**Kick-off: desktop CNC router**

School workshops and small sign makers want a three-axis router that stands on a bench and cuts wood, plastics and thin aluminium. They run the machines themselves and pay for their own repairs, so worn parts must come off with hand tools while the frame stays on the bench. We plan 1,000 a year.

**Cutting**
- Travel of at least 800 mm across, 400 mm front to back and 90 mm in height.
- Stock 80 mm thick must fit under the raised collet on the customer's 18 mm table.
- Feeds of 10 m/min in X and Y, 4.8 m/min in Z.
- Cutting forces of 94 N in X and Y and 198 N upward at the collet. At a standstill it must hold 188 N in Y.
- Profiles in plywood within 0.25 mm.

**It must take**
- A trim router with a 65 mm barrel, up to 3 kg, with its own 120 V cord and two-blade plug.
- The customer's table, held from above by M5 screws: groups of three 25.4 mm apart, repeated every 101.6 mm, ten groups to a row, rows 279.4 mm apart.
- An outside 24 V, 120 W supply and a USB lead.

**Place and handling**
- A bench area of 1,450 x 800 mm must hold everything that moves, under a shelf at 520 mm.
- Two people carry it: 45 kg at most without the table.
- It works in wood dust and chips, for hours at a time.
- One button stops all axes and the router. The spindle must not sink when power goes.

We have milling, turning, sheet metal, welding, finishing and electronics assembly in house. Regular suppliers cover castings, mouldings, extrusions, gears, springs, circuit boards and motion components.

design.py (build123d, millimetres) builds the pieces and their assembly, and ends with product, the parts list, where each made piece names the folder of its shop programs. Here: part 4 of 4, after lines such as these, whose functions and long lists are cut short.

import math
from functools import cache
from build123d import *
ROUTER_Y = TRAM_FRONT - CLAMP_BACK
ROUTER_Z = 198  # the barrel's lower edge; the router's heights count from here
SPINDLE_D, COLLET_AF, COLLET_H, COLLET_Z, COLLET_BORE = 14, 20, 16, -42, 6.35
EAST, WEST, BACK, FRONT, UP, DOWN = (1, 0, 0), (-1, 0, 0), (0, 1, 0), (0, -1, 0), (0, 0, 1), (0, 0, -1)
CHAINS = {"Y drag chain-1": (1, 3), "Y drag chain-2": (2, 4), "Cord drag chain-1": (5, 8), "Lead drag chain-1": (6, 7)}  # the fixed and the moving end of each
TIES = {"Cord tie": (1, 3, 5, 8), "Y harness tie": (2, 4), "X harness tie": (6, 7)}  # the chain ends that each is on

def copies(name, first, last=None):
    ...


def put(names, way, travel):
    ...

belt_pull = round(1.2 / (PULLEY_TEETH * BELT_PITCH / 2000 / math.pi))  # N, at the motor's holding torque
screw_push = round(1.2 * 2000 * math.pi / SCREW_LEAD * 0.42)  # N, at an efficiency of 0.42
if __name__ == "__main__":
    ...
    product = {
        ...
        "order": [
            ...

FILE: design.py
            put(["Front plate-1"], FRONT, 30), put(["@button plate"], FRONT, 50), put(copies("End screw", 1, 8), FRONT, 30),
            put(copies("Rear plate", 1, 2), BACK, 30), put(copies("End screw", 9, 16) + copies("Tension screw", 1, 2), BACK, 30),
            {"group": "clamp", "steps": [{"put": ["Router clamp-1"]}, put(["Tram plate-1"], BACK, 20), put(copies("Clamp screw", 1, 2), BACK, 30)]},
            put(["@clamp"], FRONT, 30), put(copies("Lower tram screw", 1, 2) + copies("Upper tram screw", 1, 2), FRONT, 30),
            put(["Router barrel-1", "Router head-1", "Router spindle-1"], UP, 120), put(copies("Pinch screw", 1, 2), EAST, 50),
            # The harness comes last: it is laid into the open chains, plugged in and tied, and the cover goes on.
            *[put([name], way, 20) for name, way in zip(CHAINS, (FRONT, FRONT, EAST, WEST))],
            put(["Motor plug-1", "Motor plug-2", "Z motor plug-1"], BACK, 15), put(["Motor plug-3"], EAST, 15),
            put(copies("Four-pole plug", 1, 3) + copies("Switch plug", 1, 3) + ["Six-pole plug-1", "Three-pole plug-1", "Outlet plug-1"], EAST, 20),
            {"put": [c for name, ends in TIES.items() for c in copies(name, 1, len(ends))], "in_place": "tied"},
            {"group": "cover", "steps": [{"put": ["Controller cover-1"]}, put(["Cover trim-1"], (-1, 0, -1), 30)]},
            put(["@cover"], EAST, 60), put(copies("Cover screw", 1, 2), EAST, 60),
            put(["Mains plug-2"], WEST, 120),
            {"group": "outlet", "steps": [{"put": ["Switched outlet-1"]}, put(["Mains plug-1"], FRONT, 20)]}, put(["@outlet"], WEST, 70),
        ],
        "show": [
            {"move": {"Y": -20, "X": -225, "spindle": 1080}, "seconds": 1.0},
            {"move": {"Z": -90, "spindle": 1800}, "seconds": 0.6},
            {"move": {"Y": -250, "spindle": 2880}, "seconds": 0.9, "steady": True},
            {"move": {"X": 225, "spindle": 4680}, "seconds": 1.4, "steady": True},
            {"move": {"Y": -20, "spindle": 5760}, "seconds": 0.9, "steady": True},
            {"move": {"Z": 0, "spindle": 6480}, "seconds": 0.6},
            {"move": {"X": 0, "Y": 0, "spindle": 7200}, "seconds": 1.0},
        ],
        "beside": ["Switched outlet-1", *copies("Mains plug", 1, 2)],
        # The machine cuts with up to 94 N in X and in Y, which one Y motor keeps up by itself. The 188 N in Y is a proof load at a standstill: at an end of X the near motor holds 170 N of it.
        "spec": {"grams": 38000, "size": [1270, 706, 506], "volts": 24,
                 "loads": [{"on": "Router spindle-1", "newtons": newtons, "way": way, "at": [0, ROUTER_Y, ROUTER_Z + COLLET_Z]}
                           for way, newtons in ((EAST, belt_pull / 2), (BACK, belt_pull), (UP, screw_push / 2))],
                 "watts": 120},
    }
